A maker of humanoid robots needs a ready-made rotary joint for shoulders, elbows, knees and waists. Each joint is one hollow actuator module with motor, reduction gear, angle sensing and servo drive in a single round body. It bolts between two links, and the robot's own cables run through its middle. The robot works indoors. It lifts in short bursts, with light loads between them, and it must know every joint angle when switched on, without a homing move. Power and bus arrive at the fixed side and pass on to the next joint. No grease may reach the robot.

Both links exist already. Each centres on a 66 mm spigot and bolts up on a 75 mm circle, with twelve M4 screws every 30°.

- **Driven link:** spigot 0.6 mm high, screws that reach 14 to 16 mm into the joint, one 3 mm pin at 15°, standing out 3 mm.
- **Fixed link:** a ring flange 62 mm inside and 8 mm thick, spigot under 3 mm high, M4 x 60 screws, and 3 mm pins at 75° and 195°, standing out 3 mm. Its face may be pocketed 2 mm deep.

| Target or limit | Value |
|---|---|
| Yearly volume | 2,000 |
| Torque, rated / peak | 53 / 120 N·m |
| Payload on a 0.5 m arm | 10.8 kg |
| Speed | 30 rpm (180°/s) |
| Travel | at least ±180° |
| Axial push on output | 2,651 N |
| Sideways force, 75.8 mm beyond the output face | 1,777 N |
| Supply, rated | 48 V DC, 288 W |
| Bus | CAN FD |
| Output angle resolution | 0.001° |
| Diameter / length | at most 95 / 95 mm |
| Mass | at most 1.4 kg |
| Cable bundle through the middle | 9 mm |
| Case temperature | at most 80 °C |
| Cost to build | at most €700 |

**Design reasoning**

**What the arm asks of the motor**

The payload and the rated torque are one requirement: 10.8 kg × 9.81 × 0.5 m = 53 N·m. At 30 rpm that is 166 W at the output, from a 288 W supply. The body may be only 95 mm across, so I can't put the motor beside the gear: a 68 mm motor next to an 83 mm gear body makes 151 mm. Wrapping a motor of the same radial build around the gear needs 15 mm more on each side, or 113 mm. Motor and gear therefore sit in line on one hollow axis.

The ratio settles the motor's length. I assume that the gear passes on 70% and that seals and bearings take 0.07 N·m. At 50:1 the motor must give 53 / (50 × 0.70) + 0.07 = 1.58 N·m. At 101:1 it needs 0.82 N·m, which a frameless kit with a 12 mm stack gives at 3,030 rpm. The lower ratio would need about 23 mm of stack, and those 11 mm push the module past 95. I take 101:1. The kit's peak of 1.9 N·m at 15.9 A then gives (1.9 − 0.07) × 101 × 0.70 = 129 N·m.

**A gear with a hole through it**

A planetary gear loses to the cable hole. Round the cables come a slow tube and the fast shaft, so a sun gear can't be much under 25 mm. With a 70 mm ring gear, one stage gives 3.8:1 and three give 55:1, so I need four. At 10 mm each they end 93.5 mm from the rear, and a 7 mm output plate then passes the limit. A strain wave gear does it in one stage: 202 teeth against 204, module 0.25. Its cam is 36.5 by 35.5 mm and leaves room for a 22.5 mm seat. I buy it as a set with its bearing.

The sideways force acts 89.5 mm from the rollers, so it tilts the bearing with 1,777 × 0.0895 = 159 N·m. Two ball bearings with centres 12 mm apart would each see over 12 kN. One crossed roller bearing takes the moment across its 61.5 mm roller circle, as a couple of 2.6 kN, and the flexspline fits inside it. Its outer ring turns with the output. The flexspline's brim is clamped between this ring and the output plate, and the link's twelve M4 screws pass through plate and brim into threads in the ring.

On the fixed side, twelve M3 screws of class 12.9 clamp carrier and circular spline to the inner ring. At 3.5 kN each, friction holds 12 × 3,500 × 0.15 × 0.0295 = 186 N·m against the 120 peak. At the fixed link the lever has grown to 158.8 mm and the moment to 282 N·m. The worst M4 then sees 4 × 282 / (12 × 0.075) = 1.25 kN, well under a preload of 4 kN, so the case stays shut.

**Two hollow shafts, two angles**

The motor turns 101 times per output turn, so its encoder alone can't tell the output angle at switch-on. I need a second absolute encoder. At the front, its leads would have to cross the moving joint. Instead a tube, 16 outside and 11 inside, is pressed into the output plate and carries the output angle to the rear. There both magnet rings lie in one plane over one reader board. None of the module's own wires crosses the joint, so only the robot's cables, which twist in the bore, limit its travel. The tube also keeps the robot's cables off the fast shaft, which clears it by 0.5 mm all round. A resolution of 0.001° needs 360,000 steps; 18 bits give 262,144, so the chips have 19. Each reads across 0.4 mm, set by a chosen shim. A steel sheet stands between the rings and the motor.

The input shaft runs in two 6804 bearings. The rear one is clamped on both rings and takes the gear's thrust. The front one floats in the output plate under a 60 N wave spring. I leave out an Oldham coupling, with its loose parts and play. The price is accuracy: the pilots between the bearings and the circular spline are turned to IT6.

**Case, drive and heat**

Cover, housing, carrier and plate are aluminium. The walls of cover and housing alone hold about 60 cm³; in steel they would add 300 g and bring the module to about 1.65 kg. The loaded plate, carrier and housing are 7075-T6, the cover the cheaper 6061-T6.

At 2,000 a year I turn and mill them from bar. Four die-casting tools at, say, €20,000 each would put €40 on every module of the first year, and the pilots and seats would still need machining. Turning suits the shapes: nearly everything is a step on one axis, and the milling is pockets, slots and holes. The shield and bearing retainer are laser-cut sheet, and the grommets and thermal pad are die-cut.

The 75 mm circle holds 24 places, 15° apart on the fixed side: twelve for the link's screws, nine for M4 screws that hold the cover, and three for M3 screws that hold the housing when the cover is off. The nine heads stand 1.5 mm proud, within the pockets that the link allows.

The drive board lies in the cover. Two XT30 sockets in parallel pass the supply on, and two three-pole sockets pass the CAN FD bus. Six MOSFETs lose 0.3 W each at rated current. Their 65 mm² press on a pad of 6 W/mK, squeezed to 1.5 mm: 1.8 × 0.0015 / (6 × 65×10⁻⁶) = 7 K; at peak current it nears 49 K, so those bursts must stay short.

The motor and gear are the real heat. At rated torque and speed 288 − 166 = 122 W stays inside, while 0.033 m² of case sheds about 18 W at 80 °C in still air. Thermistors on winding and bridge must therefore cut the current back.

Three phase leads and a thermistor pair pass the housing's floor through two 15 × 6 slots, large enough for their plugs. Notched grommets shut the slots afterwards. Lip seals at the main bearing and at both ends of the gear's input side keep the grease in, with O-rings or sealant at the clamped faces.

**Putting it together**

The two splines are meshed while the flexspline is still round, and the plate with its tube is screwed on. The wave generator then goes in from the rear. Its front bearing enters the plate's hub 9 mm before the end of travel and the cam reaches the flexspline at 7.2 mm, so it is guided before it has to bend anything. The carrier is bolted up while the shaft turns. Rotor, housing with stator, shield, encoders, boards and cover follow. For service, the link and nine screws come off and the boards are open. The stator is bonded in, so a burnt winding costs a housing.

**Against the brief**

- Rated torque and payload: to be tested. The working gives exactly 53 N·m, with no margin if the gear passes on less than 70%.
- Peak torque: to be tested; 129 N·m on the same assumption. Catalogue gears of this size and ratio take only some 80 to 110 N·m in repeated peaks, so the maker must rate this set for 120, or it must grow.
- Speed: to be tested; 3,030 / 101 = 30 rpm at the motor's rated speed leaves no margin. If it falls short, the winding needs fewer turns.
- Travel: met by the module, which turns endlessly; the robot's cables set the limit and must be tested to ±180°.
- Axial and sideways loads: to be tested. The fixed link's screws hold by the working above; the main bearing and the other joints are still open. The bearing's static rating must exceed 1,777 + 2 × 159 / 0.0615 + 0.44 × 2,651 = 8.1 kN.
- Supply: 48 V met; 288 W to be tested. The rotor takes 260 W, which leaves 28 W for winding and drive.
- Bus: open. The sockets pass CAN FD in and out, but controller and transceiver have yet to be drawn on the board.
- Resolution: met, 360° / 2¹⁹ = 0.0007°. Accuracy is to be tested.
- Size: met without the brake, 83 mm across and 84.5 long over the screw heads.
- Mass: not shown. The drawn parts make about 1.35 kg without the brake; 10 g of grease and the drive's undrawn parts must be added.
- Cable bundle: met, 11 mm bore.
- Grease: to be tested.
- Case temperature: to be tested; it rests on the current cut-back.
- Link interfaces: holes and pins match, and the screws engage at least 4.5 and 8.5 mm. The 66 mm recesses still need a fit class, to suit the spigots' tolerance, which the buyer must give.
- Volume: the processes suit 2,000 a year.
- Cost: not costed; quotes must be added up against the €700. Bar stock without casting tools, 6061 where loads are low, and no coupling serve it.

One gap I can't accept: there is no brake and no stop input, so a loaded arm can sink when power is cut and crush someone. Before release the input shaft needs a brake that holds at least 53 / 101 = 0.52 N·m without power, and the drive a safe-torque-off input that also sets it; whether the brake can stop a moving load, fit in the 10.5 mm and less than 40 g still free, and leave the fixed link's M4 x 60 screws long enough to reach the carrier, is open.

Some weak spots remain to be settled. Full torque at full speed is a short-time duty, about 18 / 122 = 15% of the time; is that enough for the buyer? The socket windows are not sealed and need gaskets. The power sockets carry 15 A, so a chain feeds only two joints at rated current, and two at peak draw 31.8 A against 30; that takes larger sockets. The tube is held by 3.9 mm of press seat, which bends to and fro as the output tilts; retaining compound helps, and its life is to be tested.

design.py (build123d, millimetres) builds the pieces and their assembly, and ends with product, the parts list, where each made piece names the folder of its shop programs. Its other words: bodies: what moves as one, the first standing still; joins: how the copies of a body hold; joints: a tree, each at 0 in the pose drawn; flexible: thin and springy; couples: gears, screws, belts and cables; cables: drawn only; order: each copy with the way it comes from, and how far; show: about six seconds of the product at work; stands: false if it is held, hung or bolted down; mounted: what a wall, door or bench holds; part_of: the larger machine; yearly: how many are made in a year; spec: the ratings, loads, sizes and flows of such a product; drives: what moves each axis; tools: tool points with their payload; unit: two parts of one bought reducer or screw; tolerances: datums, sizes and fits that matter, by piece. Part 1 of 2:

FILE: design.py
"""R83 joint module: strain wave gear 101:1, frameless motor, two encoders and the servo drive in one hollow cylinder."""

from math import cos, hypot, radians, sin, sqrt, tan

from build123d import *


# The outside. Z_ sizes are heights above the floor, _D sizes are diameters.
BODY_D = 83
HEAD_D, HEAD_H = 8, 1.5
COVER_H, HOUSING_H, CARRIER_H, RUNNING_GAP, RING_H, PLATE_H = 25, 20, 8.5, 0.5, 22, 7
Z_COVER = HEAD_H
Z_HOUSING = Z_COVER + COVER_H
Z_CARRIER = Z_HOUSING + HOUSING_H
Z_GAP = Z_CARRIER + CARRIER_H
Z_RING = Z_GAP + RUNNING_GAP
Z_PLATE = Z_RING + RING_H
Z_TOP = Z_PLATE + PLATE_H
RECESS_D, Z_RECESS = 66, Z_TOP - 1
BORE_D, MOUTH_R = 11, 1.2

# Holes on the rim's bolt circle, by their angles
RIM_PCD = 75
LINK_ANGLES = range(0, 360, 30)
LINK_HOLE_D = 4.2
PLATE_SCREW_ANGLES = range(45, 360, 90)
PLATE_CBORE_D, PLATE_CBORE_H = 6.2, 3.5
PLATE_DOWEL_ANGLE = 15
REAR_SCREW_ANGLES = [group + step for group in (15, 135, 255) for step in (-30, 0, 30)]
MOUNT_ANGLES = range(0, 360, 30)
HOUSING_SCREW_ANGLES = (75, 195, 315)
CARRIER_DOWEL_ANGLE, COVER_DOWEL_ANGLE = 97.5, 277.5
MOUNT_DOWEL_ANGLES = HOUSING_SCREW_ANGLES[:2]  # for the fixed link's pins

# Fits, edges and fasteners
PILOT_PLAY, GLUE_PLAY, PRESS, SEAL_PRESS, K5 = 0.02, 0.04, 0.07, 0.2, 0.01
TRUE_PLAY, GROUND_PLAY = 0.01, 0.005  # the turned and the ground pilots that centre the wave generator, for 0.02 of run-out
LEAD, BREAK, SEAM = 0.3, 0.2, 0.1
PILOT_H = 1.5
PITCH = {2: 0.4, 2.5: 0.45, 3: 0.5, 4: 0.7}
CLEAR_D = {2: 2.2, 2.5: 2.7, 3: 3.4, 4: 4.3}
M3_CBORE_D, M2_CSK_D = 6, 4.5
DRILL_POINT = 140
GEAR_DOWEL_D, CASE_DOWEL_D = 3, 2.5
DOWEL_TIGHT, DOWEL_SLIP, DOWEL_HOLE_H, REAM_STOCK = -0.02, 0.02, 4, 0.2
HARD_DOWEL_TIGHT, DOWEL_RELIEF_D, DOWEL_RELIEF_H = -0.01, 3.1, 1.4  # N6 holes for ISO 8734 pins in the hardened inner ring, relieved behind its pilot
CASE_DOWEL_L, CASE_DOWEL_OUT = 6, 3
DOWEL_SLOT_PLAY, DOWEL_SLOT_RUN, DOWEL_SLOT_H = 0.04, 0.4, CASE_DOWEL_OUT + 0.5  # a pilot centres the piece, so its dowel only clocks it, in a radial slot
CORD, GROOVE_W, GROOVE_H = 1, 1.5, 0.8  # O-rings in face grooves
BRIM_ORING_D, SPLINE_ORING_D = 68, 53  # at the middle of the cord

# Strain wave gear, size 20, module 0.25
FLEX_TEETH, SPLINE_TEETH, MODULE, TOOTH_H = 202, 204, 0.25, 0.4
RATIO = FLEX_TEETH / (SPLINE_TEETH - FLEX_TEETH)
BRIM_D, BRIM_BORE_D, Z_BRIM = 81, 66, Z_PLATE - 2.5
FLEX_BORE_D, FLEX_WALL, DIAPHRAGM, TOOTH_BAND = 49, 0.3, 0.4, 11
SPLINE_D, SPLINE_H, Z_SPLINE = 65, 7.5, Z_GAP - PILOT_H
Z_INNER = Z_SPLINE + SPLINE_H
GEAR_PCD, GEAR_SCREW_ANGLES, GEAR_DOWEL_ANGLES = 59, range(0, 360, 30), (15, 195)
Z_GEAR_SCREW = Z_SPLINE - 3
CAM_MAJOR_D, CAM_MINOR_D, CAM_BORE_D, CAM_H, Z_CAM = 36.5, 35.5, 22.5, 7, Z_SPLINE + 1
CAM_HOLE_D, CAM_HOLE_PCD, CAM_HOLE_ANGLES = 3.5, 29, range(15, 360, 30)
CLIP_SHAFT_D, CLIP_T, CLIP_GROOVE_D, CLIP_GROOVE_W, Z_CLIP = 22, 1.2, 21, 1.3, Z_CAM + CAM_H  # DIN 471 22 x 1.2, which holds the cam against the gear's thrust

# Crossed roller bearing; 2 of steel at least lie between a raceway and any hole
ROLLERS, ROLLER_D, ROLLER_PCD, Z_ROLLER = 48, 3.5, 61.5, Z_BRIM - 4.2
RACE_GAP, INNER_BORE_D, INNER_PILOT_D, INNER_FLANGE_D = 0.6, 52.5, 63.4, 64.4
Z_RACE_TOP, Z_INNER_FLANGE, Z_RING_FLANGE = Z_BRIM - 0.7, Z_INNER + 6.1, Z_BRIM - 10
RING_THREAD_H, INNER_THREAD_H = 7, 4.2

# Ball bearings (ISO 15) and lip seals as bore, outside, width
B6804, B6702 = (20, 32, 7), (15, 21, 4)
MAIN_SEAL, INPUT_SEAL, FRONT_SEAL = (SPLINE_D, 78, 4), (25, 32, 4), (B6804[0], 26, 4)
Z_MAIN_SEAL, Z_INPUT_SEAL = Z_RING + 1, Z_SPLINE - 5
BEARING_SHOULDER_D = 29

# Output plate's underside: the front bearing is in its hub before the wave generator reaches the flexspline
PLATE_HUB_D, Z_PLATE_HUB, Z_PLATE_WEB = 37, Z_CAM + CAM_H + 1, Z_PLATE - PILOT_H
Z_FRONT_BEARING, SPRING_H = Z_PLATE_HUB + 2, 1.2
Z_SPRING = Z_FRONT_BEARING + B6804[2]
Z_HUB_FLOOR = Z_SPRING + SPRING_H + 0.3 + FRONT_SEAL[2]
PLATE_POCKET_D, Z_PLATE_POCKET = (38, 62), Z_RECESS - 2
TUBE_D, TUBE_SEAT_D, Z_TUBE_END = 16, 15, Z_RECESS - 2

# Frameless motor, 18 slots and 20 poles
STATOR_D, STATOR_BORE_D, STACK_H, END_TURN_H, Z_STATOR = 68, 46, 12, 2.5, Z_HOUSING + 5.5
SLOTS, TOOTH_W, YOKE_BORE_D, SHOE_H, SLOT_MOUTH = 18, 3.6, 63, 1.2, 1.8
STATOR_DOWEL_PCD, STATOR_DOWEL_ANGLE = STATOR_D + 1, 202.5  # a round key at the mouth of the stator's seat; it clocks the leads to their slots
Z_STATOR_DOWEL = Z_STATOR + STACK_H - CASE_DOWEL_L
POLES, AIR_GAP, MAGNET_T, MAGNET_ARC, ROTOR_BORE_D, ROTOR_H = 20, 0.4, 2, 15, 38, STACK_H + 1
Z_ROTOR = Z_STATOR - (ROTOR_H - STACK_H) / 2
HUB_BORE_D, HUB_NOSE_D, HUB_COLLAR_D, HUB_H = 21, 25, 40, 8.5
Z_HUB = Z_ROTOR + ROTOR_H + 1 - HUB_H
HUB_HOLE_D, HUB_HOLE_PCD, HUB_HOLE_ANGLES = 4.5, 31.5, range(30, 360, 60)
KEY_W, KEY_L, KEY_SHAFT_H, KEY_HUB_H = 2, 6, 1.2, 1  # DIN 6885 A 2 x 2 x 6
KEY_SEATS = [(HUB_BORE_D, Z_HUB + HUB_H / 2), (CAM_BORE_D, Z_CAM + CAM_H / 2)]  # diameter and height
SHAFT_BORE_D, SHAFT_SLOT_W, SHAFT_SLOT_H, Z_SHAFT_END = 17, 3, 1, Z_HUB_FLOOR - 1
REAR_JOURNAL_D, HUB_SEAT_D, CAM_SEAT_D, FRONT_JOURNAL_D, FRONT_TRACK_D = B6804[0] - TRUE_PLAY, HUB_BORE_D - PILOT_PLAY, CAM_BORE_D + 2 * K5, B6804[0] + K5, FRONT_SEAL[0] - 0.1
NUT_D, NUT_PITCH, NUT_PIN_D, NUT_PIN_PCD, NUT_PIN_ANGLES = 20, 0.5, 2.5, 34, (90, 270)  # the motor ring carrier is the rear bearing's ring nut

# Inside of housing and carrier
CASE_PILOT_D, COVER_BORE_D, WINDING_ROOM_D = 81, 69, 65
Z_SEAT, Z_FLOOR = Z_CARRIER - PILOT_H, Z_HOUSING - PILOT_H
Z_FLOOR_TOP, Z_CARRIER_WEB = Z_FLOOR + 3.7, Z_INPUT_SEAL - 1
CARRIER_RELIEF_D, CARRIER_POCKET_D, Z_CARRIER_POCKET = 48, (36, 49), Z_INPUT_SEAL + 2.5
RETAINER_D, RETAINER_T, RETAINER_PCD, RETAINER_ANGLES = 48, 2, 41, range(45, 360, 90)
RETAINER_RING_D, RETAINER_EAR_W, RETAINER_FILLET = 36, 6.6, 1.5
Z_REAR_BEARING = Z_FLOOR + RETAINER_T
Z_REAR_SHOULDER, Z_RETAINER_RECESS = Z_REAR_BEARING + B6804[2], Z_REAR_BEARING + 0.15  # the ring stands proud, so the retainer clamps it
BOSS_D, Z_BOSS = 45, Z_ROTOR - 0.5
HOUSING_HUB_D, Z_HOUSING_HUB = 36, Z_REAR_SHOULDER + 1
Z_HOUSING_SCREW = Z_HOUSING + 4.5
REAR_THREAD_H, HOUSING_THREAD_H = 7.6, 6.8

# Slots in the housing's floor, which pass the motor's plugs
LEAD_PCD, LEAD_SLOT_L, LEAD_SLOT_W, LEAD_ANGLES = 57, 15, 6, (50, 290)
PHASE_LEAD_D, SENSOR_LEAD_D, LEAD_PITCH, GROMMET_T = 1.6, 0.7, 1.7, 3
WINDING_RING_D = (57, 63.4)

# Encoders and the stack of boards
SHIELD_D, SHIELD_BORE_D, SHIELD_T, SHIELD_NOTCH_W = 68, 25, 0.5, 8
Z_SHIELD = Z_FLOOR - SHIELD_T
POST_PCD, POST_ANGLES, POST_AF, POST_STUD = 61, (30, 150, 210, 330), 4.5, 4
READER_POST_H, DRIVE_POST_H, READER_T, DRIVE_T = 6, 5, 1.2, 1.6
Z_READER = Z_SHIELD - READER_POST_H - READER_T
Z_DRIVE = Z_READER - DRIVE_POST_H - DRIVE_T
BOARD_D, READER_BORE_D, DRIVE_BORE_D, READER_FLATS = 67.2, 22.5, 16, (-26, 18.3)
CHIP_W, CHIP_H, READING_GAP = 5, 0.9, 0.4
Z_RINGS = Z_READER + READER_T + CHIP_H + READING_GAP
MOTOR_RING, OUTPUT_RING = (43.2, 54.6, 3), (23, 36, 1)  # bore, outside, thickness
MOTOR_SHIM, OUTPUT_SHIM = (B6804[0], 24, 0.3), (B6702[0], 18, 0.3)  # each is chosen to set its ring's reading gap
Z_SHAFT, Z_MOTOR_CARRIER, Z_NUT_FACE = Z_RINGS + MOTOR_RING[2], Z_RINGS + 1, Z_REAR_BEARING - MOTOR_SHIM[2]
Z_NUT_THREAD, Z_JOURNAL = Z_REAR_BEARING - 2, Z_REAR_BEARING - 1.3
SHAFT_THREAD_H = Z_JOURNAL - Z_SHAFT  # up to the journal, so that the nut clamps with the thinnest shim too
Z_OUTPUT_CARRIER, Z_OUTPUT_FLANGE, OUTPUT_HUB_D = Z_RINGS - 5.5, Z_RINGS + OUTPUT_RING[2], READER_BORE_D - 1
Z_OUTPUT_FACE = Z_OUTPUT_FLANGE + 1
SET_SCREW_D, SET_SCREW_L, Z_SET_SCREW, FLAT_AT, FLAT_L = 2.5, 3, Z_RINGS - 2.8, 7.1, 4
CHIP_PLACES = [(-(MOTOR_RING[0] + MOTOR_RING[1]) / 4, 0), ((OUTPUT_RING[0] + OUTPUT_RING[1]) / 4, 0)]

# Power stage and sockets on the drive board
FET_W, FET_H, FET_COLUMNS, FET_ROWS = 3.3, 1, (-20, -24.5), (8, 0, -8)
POWER_PLACES, POWER_PITCH, POWER_PIN_HOLE = [(25.8, 6.5), (25.8, -6.5)], 5, 1.8
BUS_PLACES, BUS_PITCH, BUS_PIN_HOLE, BUS_BODY_SHIFT = [(16.8, 6.5), (16.8, -6.5)], 2.5, 0.95, 0.5
PHASE_PLACE, PHASE_PITCH, PHASE_PIN_HOLE = (-14, 24.5), 3.5, 1.9
PHASE_PEGS, PHASE_PEG_HOLE = [(10, 6.5), (10, -6.5)], 1
PHASE_W, PHASE_H, PHASE_BACK, PHASE_MOUTH, PHASE_PLUG_L = 11.5, 5.2, 4.2, 13.2, 6
SENSOR_PLACE, SENSOR_PITCH, SENSOR_H, SENSOR_MOUTH, SENSOR_PLUG_L = (-1, -28.7), 1.25, 4.25, 2.45, 2
STACK_PLACE, STACK_PITCH, STACK_HEADER_H, STACK_PIN_H, STACK_SOCKET_H = (15, -21), 1.27, 1, 3, 3.5

# The rear cover's centring recess and inside
Z_REAR_RECESS, REAR_MOUTH_R = Z_COVER + 3, 1
Z_COVER_FLOOR, COVER_POCKET_D, COVER_CORNER_R = Z_REAR_RECESS + 1.5, (24.5, 68.6), 4.5
COVER_ROOM_D = (COVER_POCKET_D[0] + 0.4, COVER_POCKET_D[1] - 0.4)
Z_COVER_BOSS = Z_DRIVE - 0.5
Z_TUBE_BEARING = Z_COVER_BOSS - B6702[2]
COVER_LIP_D, Z_COVER_LIP, Z_TUBE = 19, Z_TUBE_BEARING - 0.5, Z_TUBE_BEARING  # the lip stands still, and keeps cables off the tube's end
PAD_SIZE, PAD_T, PAD_SQUEEZE, PAD_CORNER_R = (10, 21), 2, 0.5, 1
PEDESTAL_W, Z_PEDESTAL = 22, Z_DRIVE - FET_H - PAD_T + PAD_SQUEEZE
WINDOW_SIZE, WINDOW_R = (7, 11.4), 2
WINDOW_PLACES = POWER_PLACES + [(x + BUS_BODY_SHIFT, y) for x, y in BUS_PLACES]

# Half sections of the turned pieces: corners as (diameter, height), with a chamfer's size or a radius and ROUND
ROUND = "round"
PLATE = dict(
    mouth=[(RECESS_D, Z_TOP, BREAK), (RECESS_D, Z_RECESS, 0.4, ROUND), (BORE_D, Z_RECESS, MOUTH_R, ROUND), (BORE_D, Z_TUBE_END)],
    tube_seat=[(TUBE_SEAT_D, Z_TUBE_END), (TUBE_SEAT_D, Z_HUB_FLOOR, LEAD)],
    seats=[(FRONT_SEAL[1], Z_HUB_FLOOR), (FRONT_SEAL[1], Z_SPRING + SPRING_H, LEAD), (B6804[1], Z_SPRING + SPRING_H), (B6804[1], Z_PLATE_HUB, 0.5)],
    outside=[(PLATE_HUB_D, Z_PLATE_HUB, LEAD), (PLATE_HUB_D, Z_PLATE_WEB), (BRIM_BORE_D - TRUE_PLAY, Z_PLATE_WEB, LEAD),
             (BRIM_BORE_D - TRUE_PLAY, Z_PLATE), (BODY_D, Z_PLATE, LEAD)],
    rim=[(BODY_D, Z_TOP, 0.5)])
CARRIER = dict(
    front=[(SPLINE_D, Z_GAP, LEAD), (SPLINE_D, Z_SPLINE), (CARRIER_RELIEF_D, Z_SPLINE, LEAD), (CARRIER_RELIEF_D, Z_INPUT_SEAL + INPUT_SEAL[2]),
           (INPUT_SEAL[1], Z_INPUT_SEAL + INPUT_SEAL[2], 0.5), (INPUT_SEAL[1], Z_INPUT_SEAL), (28, Z_INPUT_SEAL)],
    rear=[(28, Z_CARRIER_WEB, BREAK), (66, Z_CARRIER_WEB), (66, Z_SEAT, LEAD)],
    pilot=[(CASE_PILOT_D - TRUE_PLAY, Z_SEAT, LEAD), (CASE_PILOT_D - TRUE_PLAY, Z_CARRIER), (BODY_D, Z_CARRIER, SEAM)],
    rim=[(BODY_D, Z_GAP, SEAM)])
HOUSING = dict(
    front=[(CASE_PILOT_D, Z_CARRIER - SEAM, LEAD), (CASE_PILOT_D, Z_SEAT), (STATOR_D, Z_SEAT, 0.5), (STATOR_D, Z_STATOR), (WINDING_ROOM_D, Z_STATOR)],
    floor=[(WINDING_ROOM_D, Z_FLOOR_TOP), (BOSS_D, Z_FLOOR_TOP), (BOSS_D, Z_BOSS), (HOUSING_HUB_D, Z_BOSS), (HOUSING_HUB_D, Z_HOUSING_HUB)],
    rear=[(BEARING_SHOULDER_D, Z_HOUSING_HUB), (BEARING_SHOULDER_D, Z_REAR_SHOULDER), (B6804[1], Z_REAR_SHOULDER),
          (B6804[1], Z_RETAINER_RECESS, LEAD), (RETAINER_D, Z_RETAINER_RECESS), (RETAINER_D, Z_FLOOR, LEAD)],
    pilot=[(COVER_BORE_D - PILOT_PLAY, Z_FLOOR, LEAD), (COVER_BORE_D - PILOT_PLAY, Z_HOUSING), (BODY_D, Z_HOUSING, SEAM)],
    rim=[(BODY_D, Z_CARRIER - SEAM, 0.5)])
COVER = dict(
    bore=[(COVER_BORE_D, Z_HOUSING, LEAD), (COVER_BORE_D, Z_COVER_BOSS)],
    seat=[(B6702[1] + PILOT_PLAY, Z_COVER_BOSS, LEAD), (B6702[1] + PILOT_PLAY, Z_TUBE_BEARING), (COVER_LIP_D, Z_TUBE_BEARING), (COVER_LIP_D, Z_COVER_LIP), (BORE_D, Z_COVER_LIP, BREAK)],
    mouth=[(BORE_D, Z_REAR_RECESS, REAR_MOUTH_R, ROUND), (RECESS_D, Z_REAR_RECESS), (RECESS_D, Z_COVER, LEAD)],
    outside=[(BODY_D, Z_COVER, SEAM), (BODY_D, Z_HOUSING, SEAM)])
SHAFT = dict(
    bore=[(SHAFT_BORE_D, Z_SHAFT_END, LEAD), (SHAFT_BORE_D, Z_SHAFT, LEAD)],
    rear=[(REAR_JOURNAL_D, Z_SHAFT, LEAD), (REAR_JOURNAL_D, Z_REAR_SHOULDER + 0.3), (HUB_SEAT_D, Z_REAR_SHOULDER + 1),
          (HUB_SEAT_D, Z_HUB + HUB_H), (INPUT_SEAL[0], Z_HUB + HUB_H, 0.5, ROUND)],
    cam=[(INPUT_SEAL[0], Z_CAM, BREAK), (CAM_SEAT_D, Z_CAM), (CAM_SEAT_D, Z_CLIP - LEAD), (CLIP_SHAFT_D, Z_CLIP)],
    groove=[(CLIP_GROOVE_D, Z_CLIP), (CLIP_GROOVE_D, Z_CLIP + CLIP_GROOVE_W), (CLIP_SHAFT_D, Z_CLIP + CLIP_GROOVE_W)],
    front=[(CLIP_SHAFT_D, Z_FRONT_BEARING, BREAK), (FRONT_JOURNAL_D, Z_FRONT_BEARING),
           (FRONT_JOURNAL_D, Z_SPRING), (FRONT_TRACK_D, Z_SPRING), (FRONT_TRACK_D, Z_SHAFT_END, 0.6)])
HUB = dict(
    bore=[(HUB_BORE_D, Z_HUB + HUB_H, LEAD), (HUB_BORE_D, Z_REAR_SHOULDER, BREAK)],
    outside=[(HUB_NOSE_D, Z_REAR_SHOULDER, 0.6), (HUB_NOSE_D, Z_HUB), (ROTOR_BORE_D - GLUE_PLAY, Z_HUB, 0.5), (ROTOR_BORE_D - GLUE_PLAY, Z_ROTOR + ROTOR_H),
             (HUB_COLLAR_D, Z_ROTOR + ROTOR_H), (HUB_COLLAR_D, Z_HUB + HUB_H, BREAK)])
TUBE = dict(
    bore=[(BORE_D, Z_TUBE_END, BREAK), (BORE_D, Z_TUBE, 0.5)],
    rear=[(B6702[0] - PILOT_PLAY, Z_TUBE, 0.5), (B6702[0] - PILOT_PLAY, Z_OUTPUT_FACE + OUTPUT_SHIM[2]), (TUBE_D, Z_OUTPUT_FACE + OUTPUT_SHIM[2])],
    front=[(TUBE_D, Z_HUB_FLOOR - 1), (TUBE_SEAT_D + PRESS, Z_HUB_FLOOR - 1), (TUBE_SEAT_D + PRESS, Z_TUBE_END, LEAD)])
MOTOR_CARRIER = dict(
    bore=[(NUT_D + TRUE_PLAY, Z_NUT_FACE, BREAK), (NUT_D + TRUE_PLAY, Z_SHAFT), (OUTPUT_RING[1] + 4, Z_SHAFT), (OUTPUT_RING[1] + 4, Z_MOTOR_CARRIER, BREAK)],
    rear=[(MOTOR_RING[0] - GLUE_PLAY, Z_MOTOR_CARRIER, LEAD), (MOTOR_RING[0] - GLUE_PLAY, Z_SHAFT), (MOTOR_RING[1], Z_SHAFT, SEAM)],
    front=[(MOTOR_RING[1], Z_SHIELD - 0.5, BREAK), (23, Z_SHIELD - 0.5), (23, Z_NUT_FACE, BREAK)])
OUTPUT_CARRIER = dict(
    bore=[(B6702[0], Z_OUTPUT_FACE, LEAD), (B6702[0], Z_OUTPUT_CARRIER, BREAK)],
    outside=[(OUTPUT_HUB_D, Z_OUTPUT_CARRIER, LEAD), (OUTPUT_HUB_D, Z_RINGS), (OUTPUT_RING[0] - GLUE_PLAY, Z_RINGS, BREAK),
             (OUTPUT_RING[0] - GLUE_PLAY, Z_OUTPUT_FLANGE), (OUTPUT_RING[1], Z_OUTPUT_FLANGE, SEAM), (OUTPUT_RING[1], Z_OUTPUT_FACE, SEAM)])

UP = (Align.CENTER, Align.CENTER, Align.MIN)
DOWN = (Align.CENTER, Align.CENTER, Align.MAX)


def half_section(corners, datum=0):
    """The sketch of a turned piece, with the height datum as its z = 0."""
    if isinstance(corners, dict):
        corners = [corner for run in corners.values() for corner in run]
    with BuildSketch(Plane.XZ) as section:
        Polygon(*[(d / 2, z - datum) for d, z, *_ in corners], align=None)
        for d, z, *edge in corners:
            if edge:
                corner = section.vertices().sort_by_distance((d / 2, z - datum))[0]
                (fillet if ROUND in edge else chamfer)(corner, edge[0])
    return section.sketch


def on_circle(pcd, angles):
    return [(pcd / 2 * cos(radians(a)), pcd / 2 * sin(radians(a))) for a in angles]


def places(pcd, angles, z=0, from_below=False):
    """Places on a bolt circle, facing up or down."""
    return [Pos(x, y, z) * Rot(180 * from_below, 0, 0) for x, y in on_circle(pcd, angles)]


def blind_hole(d, depth, drill_d, drill_depth):
    """A tapped or reamed blind hole, with the drilled end and point beyond it."""
    point = drill_d / 2 / tan(radians(DRILL_POINT / 2))
    with BuildPart() as hole:
        revolve(half_section([(0, 0), (d, 0), (d, -depth), (drill_d, -depth), (drill_d, -drill_depth), (0, -drill_depth - point)]), Axis.Z)
    return hole.part


def tap_drill(m, depth):
    """Diameter and depth of the drill for a blind thread."""
    return m - PITCH[m], depth + 1.6 * PITCH[m]


def ream_drill(d, depth=DOWEL_HOLE_H):
    """Diameter and depth of the drill for a blind dowel hole."""
    return d - REAM_STOCK, depth + 0.6


def oval_arcs(major_d, minor_d):
    """The cam's oval of four arcs: the radius at its ends, the radius at its sides, and the point where they meet."""
    a, b = major_d / 2, minor_d / 2
    c = hypot(a, b)
    end_r, side_r = c * (c - a + b) / (2 * a), c * (c + a - b) / (2 * b)
    return end_r, side_r, (a - end_r + end_r * b / c, end_r * a / c)


def oval(major_d, minor_d, z=0):
    end_r, side_r, (x, y) = oval_arcs(major_d, minor_d)
    with BuildSketch(Plane.XY.offset(z)) as sketch:
        with BuildLine():
            RadiusArc((x, y), (x, -y), end_r)
            RadiusArc((x, -y), (-x, -y), side_r)
            RadiusArc((-x, -y), (-x, y), end_r)
            RadiusArc((-x, y), (x, y), side_r)
        make_face()
    return sketch.sketch


def toothed(count, inner_d, outer_d):
    """The outline of a ring of fine teeth between two diameters."""
    corners = [on_circle(d, [(k + share) * 360 / count])[0] for k in range(count) for d, share in ((inner_d, 0), (outer_d, 0.22), (outer_d, 0.5), (inner_d, 0.72))]
    with BuildSketch() as sketch:
        Polygon(*corners, align=None)
    return sketch.sketch


def cover_pocket():
    """The room for the drive's tall parts: it leaves the bearing's boss and the power stage's pedestal."""
    with BuildSketch(Plane.XY.offset(Z_PEDESTAL - Z_COVER)) as pocket:
        Circle(COVER_ROOM_D[1] / 2)
        Circle(COVER_ROOM_D[0] / 2, mode=Mode.SUBTRACT)
        Rectangle(BODY_D, PEDESTAL_W, align=(Align.MAX, Align.CENTER), mode=Mode.SUBTRACT)
        fillet(pocket.vertices().filter_by(lambda v: v.X < 0), COVER_CORNER_R)
    return pocket.sketch


def dowel_slots(d, pcd, angles, z=0):
    """Radial slots for dowels of d on a bolt circle."""
    with BuildSketch(Plane.XY.offset(z)) as slots:
        with Locations([Rot(0, 0, a) * Pos(pcd / 2, 0) for a in angles]):
            SlotCenterToCenter(DOWEL_SLOT_RUN, d + DOWEL_SLOT_PLAY)
    return slots.sketch


def lead_places(z=0):
    """The middle of each slot in the housing's floor, with x pointing outward."""
    return [Rot(0, 0, a) * Pos(LEAD_PCD / 2, 0, z) for a in LEAD_ANGLES]


def lead_slots():
    with BuildSketch() as slots:
        with Locations(lead_places()):
            SlotOverall(LEAD_SLOT_L, LEAD_SLOT_W, rotation=90)
    return slots.sketch


# Made pieces

def make_output_plate():
    with BuildPart() as plate:
        revolve(half_section(PLATE, Z_PLATE), Axis.Z)
        with BuildSketch(Plane.XY.offset(Z_PLATE_WEB - Z_PLATE)):  # lightening pocket
            Circle(PLATE_POCKET_D[1] / 2)
            Circle(PLATE_POCKET_D[0] / 2, mode=Mode.SUBTRACT)
        extrude(amount=Z_PLATE_POCKET - Z_PLATE_WEB, mode=Mode.SUBTRACT)
        with BuildSketch():  # O-ring groove
            Circle((BRIM_ORING_D + GROOVE_W) / 2)
            Circle((BRIM_ORING_D - GROOVE_W) / 2, mode=Mode.SUBTRACT)
        extrude(amount=GROOVE_H, mode=Mode.SUBTRACT)
        with Locations(places(RIM_PCD, LINK_ANGLES, PLATE_H)):
            Hole(LINK_HOLE_D / 2)
        with Locations(places(RIM_PCD, PLATE_SCREW_ANGLES, PLATE_H)):
            CounterBoreHole(CLEAR_D[3] / 2, PLATE_CBORE_D / 2, PLATE_CBORE_H)
        with Locations(places(RIM_PCD, [PLATE_DOWEL_ANGLE], PLATE_H)):
            Hole((GEAR_DOWEL_D + DOWEL_SLIP) / 2)
    return plate.part


def make_spline_carrier():
    seat = Z_SEAT - Z_CARRIER
    with BuildPart() as carrier:
        revolve(half_section(CARRIER, Z_CARRIER), Axis.Z)
        with BuildSketch(Plane.XY.offset(Z_SPLINE - Z_CARRIER)):  # O-ring groove
            Circle((SPLINE_ORING_D + GROOVE_W) / 2)
            Circle((SPLINE_ORING_D - GROOVE_W) / 2, mode=Mode.SUBTRACT)
        extrude(amount=-GROOVE_H, mode=Mode.SUBTRACT)
        with BuildSketch():  # lightening pocket
            Circle(CARRIER_POCKET_D[1] / 2)
            Circle(CARRIER_POCKET_D[0] / 2, mode=Mode.SUBTRACT)
        extrude(amount=Z_CARRIER_POCKET - Z_CARRIER, mode=Mode.SUBTRACT)
        with Locations(places(RIM_PCD, MOUNT_ANGLES, seat, True)):  # M4 for the fixed link's bolts
            Hole(4 / 2)
        with Locations(places(GEAR_PCD, GEAR_SCREW_ANGLES, 0, True)):
            CounterBoreHole(CLEAR_D[3] / 2, M3_CBORE_D / 2, Z_GEAR_SCREW - Z_CARRIER)
        extrude(dowel_slots(GEAR_DOWEL_D, GEAR_PCD, GEAR_DOWEL_ANGLES), amount=Z_SPLINE - Z_CARRIER, mode=Mode.SUBTRACT)
        with Locations(places(RIM_PCD, REAR_SCREW_ANGLES, seat, True)):
            add(blind_hole(4, REAR_THREAD_H, *tap_drill(4, REAR_THREAD_H)), mode=Mode.SUBTRACT)
        with Locations(places(RIM_PCD, HOUSING_SCREW_ANGLES, seat, True)):
            add(blind_hole(3, HOUSING_THREAD_H, *tap_drill(3, HOUSING_THREAD_H)), mode=Mode.SUBTRACT)
        extrude(dowel_slots(CASE_DOWEL_D, RIM_PCD, [CARRIER_DOWEL_ANGLE], seat), amount=DOWEL_SLOT_H, mode=Mode.SUBTRACT)
    return carrier.part


def make_motor_housing():
    floor = Z_FLOOR - Z_HOUSING
    with BuildPart() as housing:
        revolve(half_section(HOUSING, Z_HOUSING), Axis.Z)
        with Locations(places(RIM_PCD, [*MOUNT_ANGLES, *REAR_SCREW_ANGLES])):
            Hole(CLEAR_D[4] / 2)
        with Locations(places(RIM_PCD, HOUSING_SCREW_ANGLES, 0, True)):
            CounterBoreHole(CLEAR_D[3] / 2, M3_CBORE_D / 2, Z_HOUSING_SCREW - Z_HOUSING)
        with Locations(places(RIM_PCD, [COVER_DOWEL_ANGLE], 0, True) + places(RIM_PCD, [CARRIER_DOWEL_ANGLE], Z_SEAT - Z_HOUSING)):
            add(blind_hole(CASE_DOWEL_D + DOWEL_TIGHT, DOWEL_HOLE_H, *ream_drill(CASE_DOWEL_D)), mode=Mode.SUBTRACT)
        with Locations(places(RETAINER_PCD, RETAINER_ANGLES, floor, True)):  # M2
            Hole(2 / 2)
        with Locations(places(POST_PCD, POST_ANGLES, floor, True)):  # M2.5
            Hole(2.5 / 2)
        with Locations(places(STATOR_DOWEL_PCD, [STATOR_DOWEL_ANGLE], Z_SEAT - Z_HOUSING)):
            depth = Z_SEAT - Z_STATOR_DOWEL
            add(blind_hole(CASE_DOWEL_D + DOWEL_TIGHT, depth, *ream_drill(CASE_DOWEL_D, depth)), mode=Mode.SUBTRACT)
        with BuildSketch(Plane.XY.offset(floor)):
            add(lead_slots())
        extrude(amount=Z_FLOOR_TOP - Z_FLOOR, mode=Mode.SUBTRACT)
    return housing.part


def make_rear_cover():
    with BuildPart() as cover:
        revolve(half_section(COVER, Z_COVER), Axis.Z)
        with BuildSketch(Plane.XY.offset(Z_COVER_BOSS - Z_COVER)):  # down to the pedestal, round the bearing's boss
            Circle(COVER_POCKET_D[1] / 2)
            Circle(COVER_POCKET_D[0] / 2, mode=Mode.SUBTRACT)
        extrude(amount=Z_PEDESTAL - Z_COVER_BOSS, mode=Mode.SUBTRACT)
        extrude(cover_pocket(), amount=Z_COVER_FLOOR - Z_PEDESTAL, mode=Mode.SUBTRACT)
        with BuildSketch():  # windows for the power and bus plugs
            with Locations(WINDOW_PLACES):
                RectangleRounded(*WINDOW_SIZE, WINDOW_R)
        extrude(amount=Z_COVER_FLOOR - Z_COVER, mode=Mode.SUBTRACT)
        with Locations(places(RIM_PCD, [*MOUNT_ANGLES, *REAR_SCREW_ANGLES])):
            Hole(CLEAR_D[4] / 2)
        extrude(dowel_slots(CASE_DOWEL_D, RIM_PCD, [COVER_DOWEL_ANGLE], COVER_H), amount=-DOWEL_SLOT_H, mode=Mode.SUBTRACT)
        with Locations(places(RIM_PCD, MOUNT_DOWEL_ANGLES, 0, True)):
            add(blind_hole(GEAR_DOWEL_D + DOWEL_SLIP, DOWEL_HOLE_H, *ream_drill(GEAR_DOWEL_D)), mode=Mode.SUBTRACT)
    return cover.part


def make_input_shaft():
    with BuildPart() as shaft:
        revolve(half_section(SHAFT, Z_SHAFT), Axis.Z)
        for seat_d, z in KEY_SEATS:
            with BuildSketch(Plane.YZ.offset(seat_d / 2 - KEY_SHAFT_H)):
                with Locations((0, z - Z_SHAFT)):
                    SlotOverall(KEY_L, KEY_W, rotation=90)
            extrude(amount=KEY_W, mode=Mode.SUBTRACT)
        Box(2 * NUT_D, SHAFT_SLOT_W, SHAFT_SLOT_H, align=UP, mode=Mode.SUBTRACT)  # a tubular key holds the shaft here against the ring nut
    return shaft.part


def make_rotor_hub():  # the ring nut clamps it between the rear bearing and the shaft's shoulder
    with BuildPart() as hub:
        revolve(half_section(HUB, Z_REAR_SHOULDER), Axis.Z)
        with Locations(places(HUB_HOLE_PCD, HUB_HOLE_ANGLES)):
            Hole(HUB_HOLE_D / 2)
        Box(HUB_BORE_D / 2 + KEY_HUB_H, KEY_W, Z_HUB + HUB_H - Z_REAR_SHOULDER, align=(Align.MIN, Align.CENTER, Align.MIN), mode=Mode.SUBTRACT)
    return hub.part


def make_output_tube():
    with BuildPart() as tube:
        revolve(half_section(TUBE, Z_TUBE), Axis.Z)
        with Locations((FLAT_AT, 0, Z_SET_SCREW - Z_TUBE)):  # flat for the set screw
            Box(TUBE_D, TUBE_D, FLAT_L, align=(Align.MIN, Align.CENTER, Align.CENTER), mode=Mode.SUBTRACT)
    return tube.part


def make_motor_ring_carrier():
    with BuildPart() as carrier:
        revolve(half_section(MOTOR_CARRIER, Z_MOTOR_CARRIER), Axis.Z)
        with Locations(places(NUT_PIN_PCD, NUT_PIN_ANGLES)):  # for a pin spanner
            Hole(NUT_PIN_D / 2)
    return carrier.part


def make_output_ring_carrier():
    with BuildPart() as carrier:
        revolve(half_section(OUTPUT_CARRIER, Z_OUTPUT_CARRIER), Axis.Z)
        with BuildSketch(Plane.YZ):  # M2.5 for the set screw
            with Locations((0, Z_SET_SCREW - Z_OUTPUT_CARRIER)):
                Circle(SET_SCREW_D / 2)
        extrude(amount=OUTPUT_HUB_D, mode=Mode.SUBTRACT)
    return carrier.part


def make_bearing_retainer():
    with BuildPart() as retainer:
        with BuildSketch() as outline:
            Circle(RETAINER_RING_D / 2)
            with PolarLocations(0, 2, RETAINER_ANGLES[0], 180):
                SlotCenterToCenter(RETAINER_PCD, RETAINER_EAR_W)
            fillet(outline.vertices().filter_by(lambda v: abs(hypot(v.X, v.Y) - RETAINER_RING_D / 2) < 0.01 and abs(v.Y) > 1), RETAINER_FILLET)
            Circle(BEARING_SHOULDER_D / 2, mode=Mode.SUBTRACT)
        extrude(amount=RETAINER_T)
        with Locations(places(RETAINER_PCD, RETAINER_ANGLES, 0, True)):
            CounterSinkHole(CLEAR_D[2] / 2, M2_CSK_D / 2, counter_sink_angle=90)
    return retainer.part


def make_magnetic_shield():
    with BuildPart() as shield:
        with BuildSketch():
            Circle(SHIELD_D / 2)
            Circle(SHIELD_BORE_D / 2, mode=Mode.SUBTRACT)
            with Locations(on_circle(POST_PCD, POST_ANGLES)):
                Circle(CLEAR_D[2.5] / 2, mode=Mode.SUBTRACT)
            with Locations(lead_places()):  # open notches, 1 clear of the leads
                RectangleRounded(SHIELD_D - LEAD_PCD, SHIELD_NOTCH_W, 1, align=(Align.MIN, Align.CENTER), mode=Mode.SUBTRACT)
        extrude(amount=SHIELD_T)
    return shield.part


def make_grommet():  # it shuts a slot once the plug is through, and holds the leads in its notch, clear of the encoder ring
    with BuildPart() as grommet:
        with BuildSketch():
            SlotOverall(LEAD_SLOT_L + SEAL_PRESS, LEAD_SLOT_W + SEAL_PRESS, rotation=90)
            with Locations((LEAD_SLOT_W / 2, 0)):
                RectangleRounded(2 * LEAD_PITCH, 3 * LEAD_PITCH, PHASE_LEAD_D / 2, mode=Mode.SUBTRACT)
        extrude(amount=GROMMET_T)
    return grommet.part


def make_thermal_pad():
    with BuildPart() as pad:
        with BuildSketch():
            RectangleRounded(*PAD_SIZE, PAD_CORNER_R)
        extrude(amount=PAD_T)
    return pad.part


def make_reader_board():
    low, high = READER_FLATS
    with BuildPart() as board:
        with BuildSketch():
            Circle(BOARD_D / 2)
            with Locations((0, (low + high) / 2)):
                Rectangle(BODY_D, high - low, mode=Mode.INTERSECT)
            Circle(READER_BORE_D / 2, mode=Mode.SUBTRACT)
            with Locations(on_circle(POST_PCD, POST_ANGLES)):
                Circle(CLEAR_D[2.5] / 2, mode=Mode.SUBTRACT)
        extrude(amount=READER_T)
    return board.part


def make_drive_board():
    with BuildPart() as board:
        with BuildSketch():
            Circle(BOARD_D / 2)
            Circle(DRIVE_BORE_D / 2, mode=Mode.SUBTRACT)
            with Locations(on_circle(POST_PCD, POST_ANGLES)):
                Circle(CLEAR_D[2.5] / 2, mode=Mode.SUBTRACT)
            with Locations(POWER_PLACES), GridLocations(0, POWER_PITCH, 1, 2):
                Circle(POWER_PIN_HOLE / 2, mode=Mode.SUBTRACT)
            with Locations(BUS_PLACES), GridLocations(0, BUS_PITCH, 1, 3):
                Circle(BUS_PIN_HOLE / 2, mode=Mode.SUBTRACT)
            with Locations(PHASE_PLACE):
                with GridLocations(0, PHASE_PITCH, 1, 3):
                    Circle(PHASE_PIN_HOLE / 2, mode=Mode.SUBTRACT)
                with Locations(PHASE_PEGS):
                    Circle(PHASE_PEG_HOLE / 2, mode=Mode.SUBTRACT)
        extrude(amount=DRIVE_T)
    return board.part


# Bought gear set, main bearing and motor

def make_flexspline():  # the cam bends it 0.25 into mesh; drawn round, with its tips on the pitch circle
    wall_d, tip_d, end = FLEX_BORE_D + 2 * FLEX_WALL, FLEX_TEETH * MODULE, Z_CAM - 0.2
    with BuildPart() as flexspline:
        revolve(half_section([
            (BRIM_BORE_D, Z_PLATE, LEAD), (BRIM_D - GROUND_PLAY, Z_PLATE), (BRIM_D - GROUND_PLAY, Z_BRIM, LEAD), (wall_d, Z_BRIM, 0.8, ROUND),
            (wall_d, end), (FLEX_BORE_D, end, BREAK), (FLEX_BORE_D, Z_BRIM + DIAPHRAGM, 1.1, ROUND), (BRIM_BORE_D, Z_BRIM + DIAPHRAGM)], Z_BRIM), Axis.Z)
        with BuildSketch(Plane.XY.offset(end - Z_BRIM)):
            add(toothed(FLEX_TEETH, tip_d - 2 * TOOTH_H, tip_d))
            Circle(FLEX_BORE_D / 2 + BREAK + 0.05, mode=Mode.SUBTRACT)
        extrude(amount=TOOTH_BAND)
        with Locations(places(RIM_PCD, LINK_ANGLES)):
            Hole(LINK_HOLE_D / 2)
        with Locations(places(RIM_PCD, PLATE_SCREW_ANGLES)):
            Hole(CLEAR_D[3] / 2)
        with Locations(places(RIM_PCD, [PLATE_DOWEL_ANGLE])):
            Hole((GEAR_DOWEL_D + DOWEL_SLIP) / 2)
    return flexspline.part


def make_circular_spline():  # its teeth reach inside the pitch circle; drawn with their tips on it
    tip_d, outside_d = SPLINE_TEETH * MODULE, SPLINE_D - TRUE_PLAY
    with BuildPart() as spline:
        revolve(half_section([(0, 0), (outside_d, 0, LEAD), (outside_d, SPLINE_H + 1, LEAD), (INNER_PILOT_D, SPLINE_H + 1, BREAK),
                              (INNER_PILOT_D, SPLINE_H), (0, SPLINE_H)]), Axis.Z)
        extrude(toothed(SPLINE_TEETH, tip_d, tip_d + 2 * TOOTH_H), amount=SPLINE_H, mode=Mode.SUBTRACT)
        with Locations(places(GEAR_PCD, GEAR_SCREW_ANGLES)):
            Hole(CLEAR_D[3] / 2)
        with Locations(places(GEAR_PCD, GEAR_DOWEL_ANGLES)):
            Hole((GEAR_DOWEL_D + DOWEL_SLIP) / 2)
    return spline.part


def make_cam():  # the gear maker grinds its oval true to its bore, and supplies it with the flexible bearing on
    with BuildPart() as cam:
        extrude(oval(CAM_MAJOR_D, CAM_MINOR_D), amount=CAM_H)
        Hole(CAM_BORE_D / 2)
        chamfer(cam.edges().filter_by(GeomType.CIRCLE), LEAD)
        with Locations(places(CAM_HOLE_PCD, CAM_HOLE_ANGLES)):
            Hole(CAM_HOLE_D / 2)
        Box(CAM_BORE_D / 2 + KEY_HUB_H, KEY_W, CAM_H, align=(Align.MIN, Align.CENTER, Align.MIN), mode=Mode.SUBTRACT)
    return cam.part


def make_flexible_bearing():  # 23 balls in a cage; the outer race is oval and turns with the flexspline, drawn round and in one
    race, ball_d, ball_pcd = 1.3, 4.5, 42.6
    with BuildPart() as bearing:
        with BuildSketch():
            Circle((FLEX_BORE_D - GLUE_PLAY) / 2)
            Circle(FLEX_BORE_D / 2 - race, mode=Mode.SUBTRACT)
            Circle((CAM_MAJOR_D + CAM_MINOR_D) / 4 + race)
            add(oval(CAM_MAJOR_D - 2 * K5, CAM_MINOR_D - 2 * K5), mode=Mode.SUBTRACT)
        extrude(amount=CAM_H)
        chamfer(bearing.faces().filter_by(Plane.XY).edges(), LEAD)
        with Locations((0, 0, CAM_H / 2)), PolarLocations(ball_pcd / 2, 23):
            Sphere(ball_d / 2, rotation=(0, 0, 90))
        revolve(half_section([(ball_pcd - 1.6, 0.6), (ball_pcd + 1.6, 0.6), (ball_pcd + 1.6, 2), (ball_pcd - 1.6, 2)]), Axis.Z)
    return bearing.part


def make_main_bearing_outer():
    race_d, vee, seal_top = ROLLER_PCD + RACE_GAP, ROLLER_D / sqrt(2) + 0.04, Z_MAIN_SEAL + MAIN_SEAL[2]
    mouth, groove, relief_d, step = vee - RACE_GAP / 2, Z_BRIM - GROOVE_H, INNER_FLANGE_D + 2 * RACE_GAP, Z_INNER_FLANGE + 0.4
    with BuildPart() as ring:
        revolve(half_section([
            (MAIN_SEAL[1], Z_RING, 0.5), (BODY_D, Z_RING, SEAM), (BODY_D, Z_PLATE - SEAM, SEAM), (BRIM_D, Z_PLATE - SEAM, LEAD), (BRIM_D, Z_BRIM),
            (BRIM_ORING_D + GROOVE_W, Z_BRIM), (BRIM_ORING_D + GROOVE_W, groove), (BRIM_ORING_D - GROOVE_W, groove), (BRIM_ORING_D - GROOVE_W, Z_BRIM),
            (relief_d, Z_BRIM), (relief_d, Z_RACE_TOP), (race_d, Z_RACE_TOP), (race_d, Z_ROLLER + mouth), (ROLLER_PCD + 2 * vee, Z_ROLLER), (race_d, Z_ROLLER - mouth),
            (race_d, step), (relief_d, step, LEAD, ROUND), (relief_d, Z_RING_FLANGE, LEAD), (MAIN_SEAL[1] - 2, Z_RING_FLANGE, 1, ROUND),
            (MAIN_SEAL[1] - 2, seal_top), (MAIN_SEAL[1], seal_top)], Z_RING), Axis.Z)
        for angles, m in ((LINK_ANGLES, 4), (PLATE_SCREW_ANGLES, 3)):
            with Locations(places(RIM_PCD, angles, Z_BRIM - Z_RING)):
                add(blind_hole(m, RING_THREAD_H, *tap_drill(m, RING_THREAD_H)), mode=Mode.SUBTRACT)
        with Locations(places(RIM_PCD, [PLATE_DOWEL_ANGLE], Z_BRIM - Z_RING)):
            add(blind_hole(GEAR_DOWEL_D + DOWEL_TIGHT, DOWEL_HOLE_H, *ream_drill(GEAR_DOWEL_D)), mode=Mode.SUBTRACT)
    return ring.part


def make_main_bearing_inner():  # with its crossed rollers
    race_d, vee, pilot_d = ROLLER_PCD - RACE_GAP, ROLLER_D / sqrt(2) - 0.2, INNER_PILOT_D - GROUND_PLAY
    mouth, step = vee - RACE_GAP / 2, Z_INNER + 1.1
    with BuildPart() as ring:
        revolve(half_section([
            (INNER_BORE_D, Z_INNER, LEAD), (pilot_d, Z_INNER, LEAD), (pilot_d, step), (INNER_FLANGE_D, step), (INNER_FLANGE_D, Z_INNER_FLANGE, LEAD),
            (race_d, Z_INNER_FLANGE, LEAD, ROUND), (race_d, Z_ROLLER - mouth), (ROLLER_PCD - 2 * vee, Z_ROLLER), (race_d, Z_ROLLER + mouth),
            (race_d, Z_RACE_TOP, LEAD), (INNER_BORE_D, Z_RACE_TOP, 1)], Z_INNER), Axis.Z)
        for first, lean in ((0, 45), (360 / ROLLERS, -45)):
            with Locations((0, 0, Z_ROLLER - Z_INNER)), PolarLocations(ROLLER_PCD / 2, ROLLERS // 2, first + 2):
                Cylinder(ROLLER_D / 2, ROLLER_D - 0.1, rotation=(0, lean, 0))
        with Locations(places(GEAR_PCD, GEAR_SCREW_ANGLES, 0, True)):
            add(blind_hole(3, INNER_THREAD_H, *tap_drill(3, INNER_THREAD_H)), mode=Mode.SUBTRACT)
        with Locations(places(GEAR_PCD, GEAR_DOWEL_ANGLES, 0, True)):
            add(blind_hole(GEAR_DOWEL_D + HARD_DOWEL_TIGHT, DOWEL_HOLE_H, *ream_drill(GEAR_DOWEL_D)), mode=Mode.SUBTRACT)
            Hole(DOWEL_RELIEF_D / 2, DOWEL_RELIEF_H)
    return ring.part


def make_stator_core():
    with BuildPart() as core:
        with BuildSketch():
            Circle(YOKE_BORE_D / 2 + 1)
            Circle(STATOR_BORE_D / 2 + SHOE_H, mode=Mode.INTERSECT)
            with PolarLocations(STATOR_BORE_D / 2, SLOTS, 180 / SLOTS):
                Rectangle(4 * SHOE_H, SLOT_MOUTH, mode=Mode.SUBTRACT)
            with PolarLocations((STATOR_BORE_D + YOKE_BORE_D) / 4, SLOTS):
                Rectangle((YOKE_BORE_D - STATOR_BORE_D) / 2, TOOTH_W)
            Circle(STATOR_BORE_D / 2, mode=Mode.SUBTRACT)
        extrude(amount=STACK_H)
        revolve(half_section([(YOKE_BORE_D, 0), (STATOR_D - GLUE_PLAY, 0, LEAD), (STATOR_D - GLUE_PLAY, STACK_H), (YOKE_BORE_D, STACK_H)]), Axis.Z)
        with Locations(places(STATOR_DOWEL_PCD, [STATOR_DOWEL_ANGLE])):
            Hole(CASE_DOWEL_D / 2 + 0.1)
    return core.part

def make_stator_winding():  # a coil on each tooth, and the ring of their connections
    inner_r, outer_r, build = STATOR_BORE_D / 2 + SHOE_H + 0.3, YOKE_BORE_D / 2 - 0.5, 2.3
    with BuildPart() as coil:
        with BuildSketch(Plane.YZ.offset(inner_r)):
            with Locations((0, STACK_H / 2)):
                RectangleRounded(TOOTH_W + 2 * build, STACK_H + 2 * END_TURN_H, END_TURN_H)
                Rectangle(TOOTH_W, STACK_H, mode=Mode.SUBTRACT)
        extrude(amount=outer_r - inner_r)
    with BuildPart() as winding:
        with PolarLocations(0, SLOTS):
            add(coil.part)
        low, (inner_d, outer_d) = -END_TURN_H - 0.1, WINDING_RING_D
        revolve(half_section([(inner_d, low), (outer_d, low), (outer_d, low + 1.5), (inner_d, low + 1.5)]), Axis.Z)
    return winding.part


def make_rotor():
    outside_d = STATOR_BORE_D - 2 * AIR_GAP
    yoke_d, margin = outside_d - 2 * MAGNET_T, Z_STATOR - Z_ROTOR
    with BuildPart() as magnet:
        revolve(half_section([(yoke_d - 1, margin), (outside_d, margin), (outside_d, margin + STACK_H), (yoke_d - 1, margin + STACK_H)]), Axis.Z, MAGNET_ARC)
    with BuildPart() as rotor:
        revolve(half_section([(ROTOR_BORE_D, 0, LEAD), (yoke_d, 0), (yoke_d, ROTOR_H), (ROTOR_BORE_D, ROTOR_H, LEAD)]), Axis.Z)
        with PolarLocations(0, POLES, 1):
            add(magnet.part)
    return rotor.part


# Bought bearings, seals and rings

def make_bearing_inner(bore, outside, width):  # with its balls
    section = (outside - bore) / 2
    land_d, pcd, ball_d = bore + 0.64 * section, bore + section, 0.5 * section
    with BuildPart() as ring:
        revolve(half_section([(bore, 0, LEAD), (land_d, 0), (land_d, width), (bore, width, LEAD)]), Axis.Z)
        with Locations((0, 0, width / 2)), PolarLocations(pcd / 2, 14, 5):
            Sphere(ball_d / 2, rotation=(0, 0, 90))
    return ring.part


def make_bearing_outer(bore, outside, width):  # with its two seals
    section = (outside - bore) / 2
    lip_d, land_d, pcd, ball_d = bore + 0.64 * section + 0.1, outside - 0.64 * section, bore + section, 0.5 * section
    with BuildPart() as ring:
        revolve(half_section([
            (land_d, 0), (outside, 0, LEAD), (outside, width, LEAD), (land_d, width), (land_d, width - 0.3), (lip_d, width - 0.3), (lip_d, width - 0.8),
            (land_d, width - 0.8), (land_d, 0.8), (lip_d, 0.8), (lip_d, 0.3), (land_d, 0.3)]), Axis.Z)
        with Locations((0, 0, width / 2)):
            Torus(pcd / 2, ball_d / 2 + 0.03, mode=Mode.SUBTRACT)
    return ring.part


def make_lip_seal(bore, outside, width):  # the lip is at the top, on the side that it holds back
    with BuildPart() as seal:
        revolve(half_section([
            (bore + 0.8, 0), (outside + SEAL_PRESS, 0, LEAD), (outside + SEAL_PRESS, width, LEAD), (outside - 1.8, width), (outside - 1.8, 1), (bore + 2.2, 1),
            (bore + 1.8, width - 0.5), (bore + 0.8, width - 0.5), (bore - 0.2, width - 1.2), (bore + 0.8, 1)]), Axis.Z)
    return seal.part


def make_o_ring(middle_d):
    with BuildPart() as ring:
        Torus(middle_d / 2, CORD / 2)
    return ring.part


def make_shim(bore, outside, thickness):
    with BuildPart() as shim:
        with BuildSketch():
            Circle(outside / 2)
            Circle((bore + GLUE_PLAY) / 2, mode=Mode.SUBTRACT)
        extrude(amount=thickness)
    return shim.part


def make_wave_spring():  # three waves, drawn 0.1 into each seat
    strip, width, waves, angles = 0.4, 3.4, 3, range(0, 360, 10)
    rise = (SPRING_H - strip) / 2 + 0.1
    heights = [(SPRING_H - strip) / 2 + rise * cos(radians(waves * a)) for a in angles]
    with BuildLine() as rims:
        for d in (B6804[1] - 0.4 - 2 * width, B6804[1] - 0.4):
            Spline([(x, y, z) for (x, y), z in zip(on_circle(d, angles), heights)], periodic=True)
    with BuildPart() as spring:
        add(Solid.extrude(Face.make_surface_from_curves(*rims.edges()), (0, 0, strip)))
    return spring.part


def make_encoder_ring(bore, outside, thickness):
    with BuildPart() as ring:
        revolve(half_section([(bore, 0), (outside, 0), (outside, thickness), (bore, thickness, 0.15)]), Axis.Z)
    return ring.part


# Bought fasteners

def make_screw(m, length, head_d, head_h, key, edge=0.1):
    """A socket screw with a cylindrical head."""
    with BuildPart() as screw:
        revolve(half_section([(0, -length), (m, -length, 0.12 * m), (m, 0), (head_d, 0), (head_d, head_h, edge * head_h), (0, head_h)]), Axis.Z)
        with BuildSketch(Plane.XY.offset(head_h)):
            RegularPolygon(key / 2, 6, major_radius=False)
        extrude(amount=-max(0.55 * head_h, 0.3 * m), mode=Mode.SUBTRACT)
    return screw.part


def make_countersunk_screw(m, length, head_d, key):
    with BuildPart() as screw:
        revolve(half_section([(0, -length), (m, -length, 0.1 * m), (m, (m - head_d) / 2), (head_d, 0), (0, 0)]), Axis.Z)
        with BuildSketch():
            RegularPolygon(key / 2, 6, major_radius=False)
        extrude(amount=-0.45 * m, mode=Mode.SUBTRACT)
    return screw.part


def make_set_screw(m, length, key):
    with BuildPart() as screw:
        revolve(half_section([(0, -length), (m, -length, 0.12 * m), (m, 0), (0, 0)]), Axis.Z)
        with BuildSketch():
            RegularPolygon(key / 2, 6, major_radius=False)
        extrude(amount=-0.45 * m, mode=Mode.SUBTRACT)
    return screw.part


def make_dowel(d, length):
    with BuildPart() as dowel:
        Cylinder(d / 2, length, align=UP)
        chamfer(dowel.edges().filter_by(GeomType.CIRCLE), d / 10)
    return dowel.part


def make_key():
    with BuildPart() as key:
        with BuildSketch(Plane.YZ):
            SlotOverall(KEY_L, KEY_W, rotation=90)
        extrude(amount=KEY_W)
    return key.part


def make_circlip():  # as it sits in its groove, with its lugs toward -x
    back, taper, lug, eye_d, opening = 2.8, 0.7, 4.2, 2, 2
    with BuildPart() as circlip:
        with BuildSketch():
            Circle(CLIP_GROOVE_D / 2 + lug)
            Rectangle(CLIP_SHAFT_D, 2 * lug + opening, align=(Align.MAX, Align.CENTER), mode=Mode.INTERSECT)
            with Locations((taper, 0)):
                Circle(CLIP_GROOVE_D / 2 + back - taper)
            Circle(CLIP_GROOVE_D / 2, mode=Mode.SUBTRACT)
            Rectangle(CLIP_SHAFT_D, opening, align=(Align.MAX, Align.CENTER), mode=Mode.SUBTRACT)
            with Locations(on_circle(CLIP_GROOVE_D + lug, (166, 194))):
                Circle(eye_d / 2, mode=Mode.SUBTRACT)
        extrude(amount=CLIP_T)
    return circlip.part


def make_standoff(height):  # M2.5, the stud points up from z = 0
    with BuildPart() as standoff:
        with BuildSketch():
            RegularPolygon(POST_AF / 2, 6, major_radius=False, rotation=30)
        extrude(amount=-height)
        Cylinder(2.5 / 2, POST_STUD, align=UP)
        chamfer(standoff.edges().sort_by(Axis.Z)[-1], LEAD)
        with Locations((0, 0, -height)):
            Cylinder(2.5 / 2, POST_STUD, align=UP, mode=Mode.SUBTRACT)
    return standoff.part


# Bought electric parts; z = 0 is the face of the board that carries them

def make_chip(width, height):
    with BuildPart() as chip:
        Box(width, width, height, align=UP)
    return chip.part


def make_power_socket():  # XT30, keyed by two bevels
    with BuildPart() as socket:
        with BuildSketch() as shell:
            Rectangle(5.2, 10.2)
            chamfer(shell.vertices().group_by(Axis.Y)[0], 1.5)
        extrude(amount=-10)
        with BuildSketch(Plane.XY.offset(-10)) as mouth:
            Rectangle(4, 9)
            chamfer(mouth.vertices().group_by(Axis.Y)[0], 1.2)
        extrude(amount=6, mode=Mode.SUBTRACT)
        with Locations((0, 0, -9)), GridLocations(0, POWER_PITCH, 1, 2):
            Cylinder(1, 6, align=UP)
            Cylinder(POWER_PIN_HOLE / 2 - 0.05, 12, align=UP)
    return socket.part


def make_bus_socket():  # JST XH, keyed by two slots
    with BuildPart() as socket:
        with Locations((BUS_BODY_SHIFT, 0, -7)):
            Box(5.75, 9.9, 7, align=UP)
            Box(4.15, 8.3, 5.2, align=UP, mode=Mode.SUBTRACT)
            with Locations((-2.5, 0)), GridLocations(0, 2 * BUS_PITCH, 1, 2):
                Box(2, 1.3, 3.5, align=UP, mode=Mode.SUBTRACT)
        with Locations((0, 0, -6)), GridLocations(0, BUS_PITCH, 1, 3):
            Box(0.64, 0.64, 9.4, align=UP)
    return socket.part


def phase_nose(play):
    """The keyed section in which the MR30 halves meet."""
    with BuildSketch(Plane.YZ.offset(PHASE_MOUTH)) as nose:
        with Locations((0, PHASE_H / 2)):
            Rectangle(PHASE_W - 1.2 - play, PHASE_H - 1.2 - play)
        chamfer(nose.vertices().group_by(Axis.X)[0], 1)
    return nose.sketch


def make_phase_socket():  # MR30, lying on the board with its mouth toward +x
    with BuildPart() as socket:
        with Locations((PHASE_BACK, 0)):
            Box(PHASE_MOUTH - PHASE_BACK, PHASE_W, PHASE_H, align=(Align.MIN, Align.CENTER, Align.MIN))
        extrude(phase_nose(0), amount=PHASE_PLUG_L, dir=(-1, 0, 0), mode=Mode.SUBTRACT)
        with GridLocations(0, PHASE_PITCH, 1, 3):
            with Locations((0, 0, -DRIVE_T - 0.8)):
                Cylinder(PHASE_PIN_HOLE / 2 - 0.05, DRIVE_T + PHASE_H / 2 + 2, align=UP)
            with Locations((0, 0, PHASE_H / 2)):
                Box(PHASE_BACK, 1.2, 1.6, align=(Align.MIN, Align.CENTER, Align.CENTER))
        with Locations(PHASE_PEGS):
            Box(2, 2, 1, align=UP)
            Cylinder(PHASE_PEG_HOLE / 2 - 0.05, DRIVE_T + 0.8, align=DOWN)
    return socket.part


def make_phase_plug():
    with BuildPart() as plug:
        with Locations((PHASE_MOUTH, 0, PHASE_H / 2)):
            Box(PHASE_PLUG_L, PHASE_W, PHASE_H - 0.2, align=(Align.MIN, Align.CENTER, Align.CENTER))
        extrude(phase_nose(-0.02), amount=PHASE_PLUG_L - 0.2, dir=(-1, 0, 0))
    return plug.part
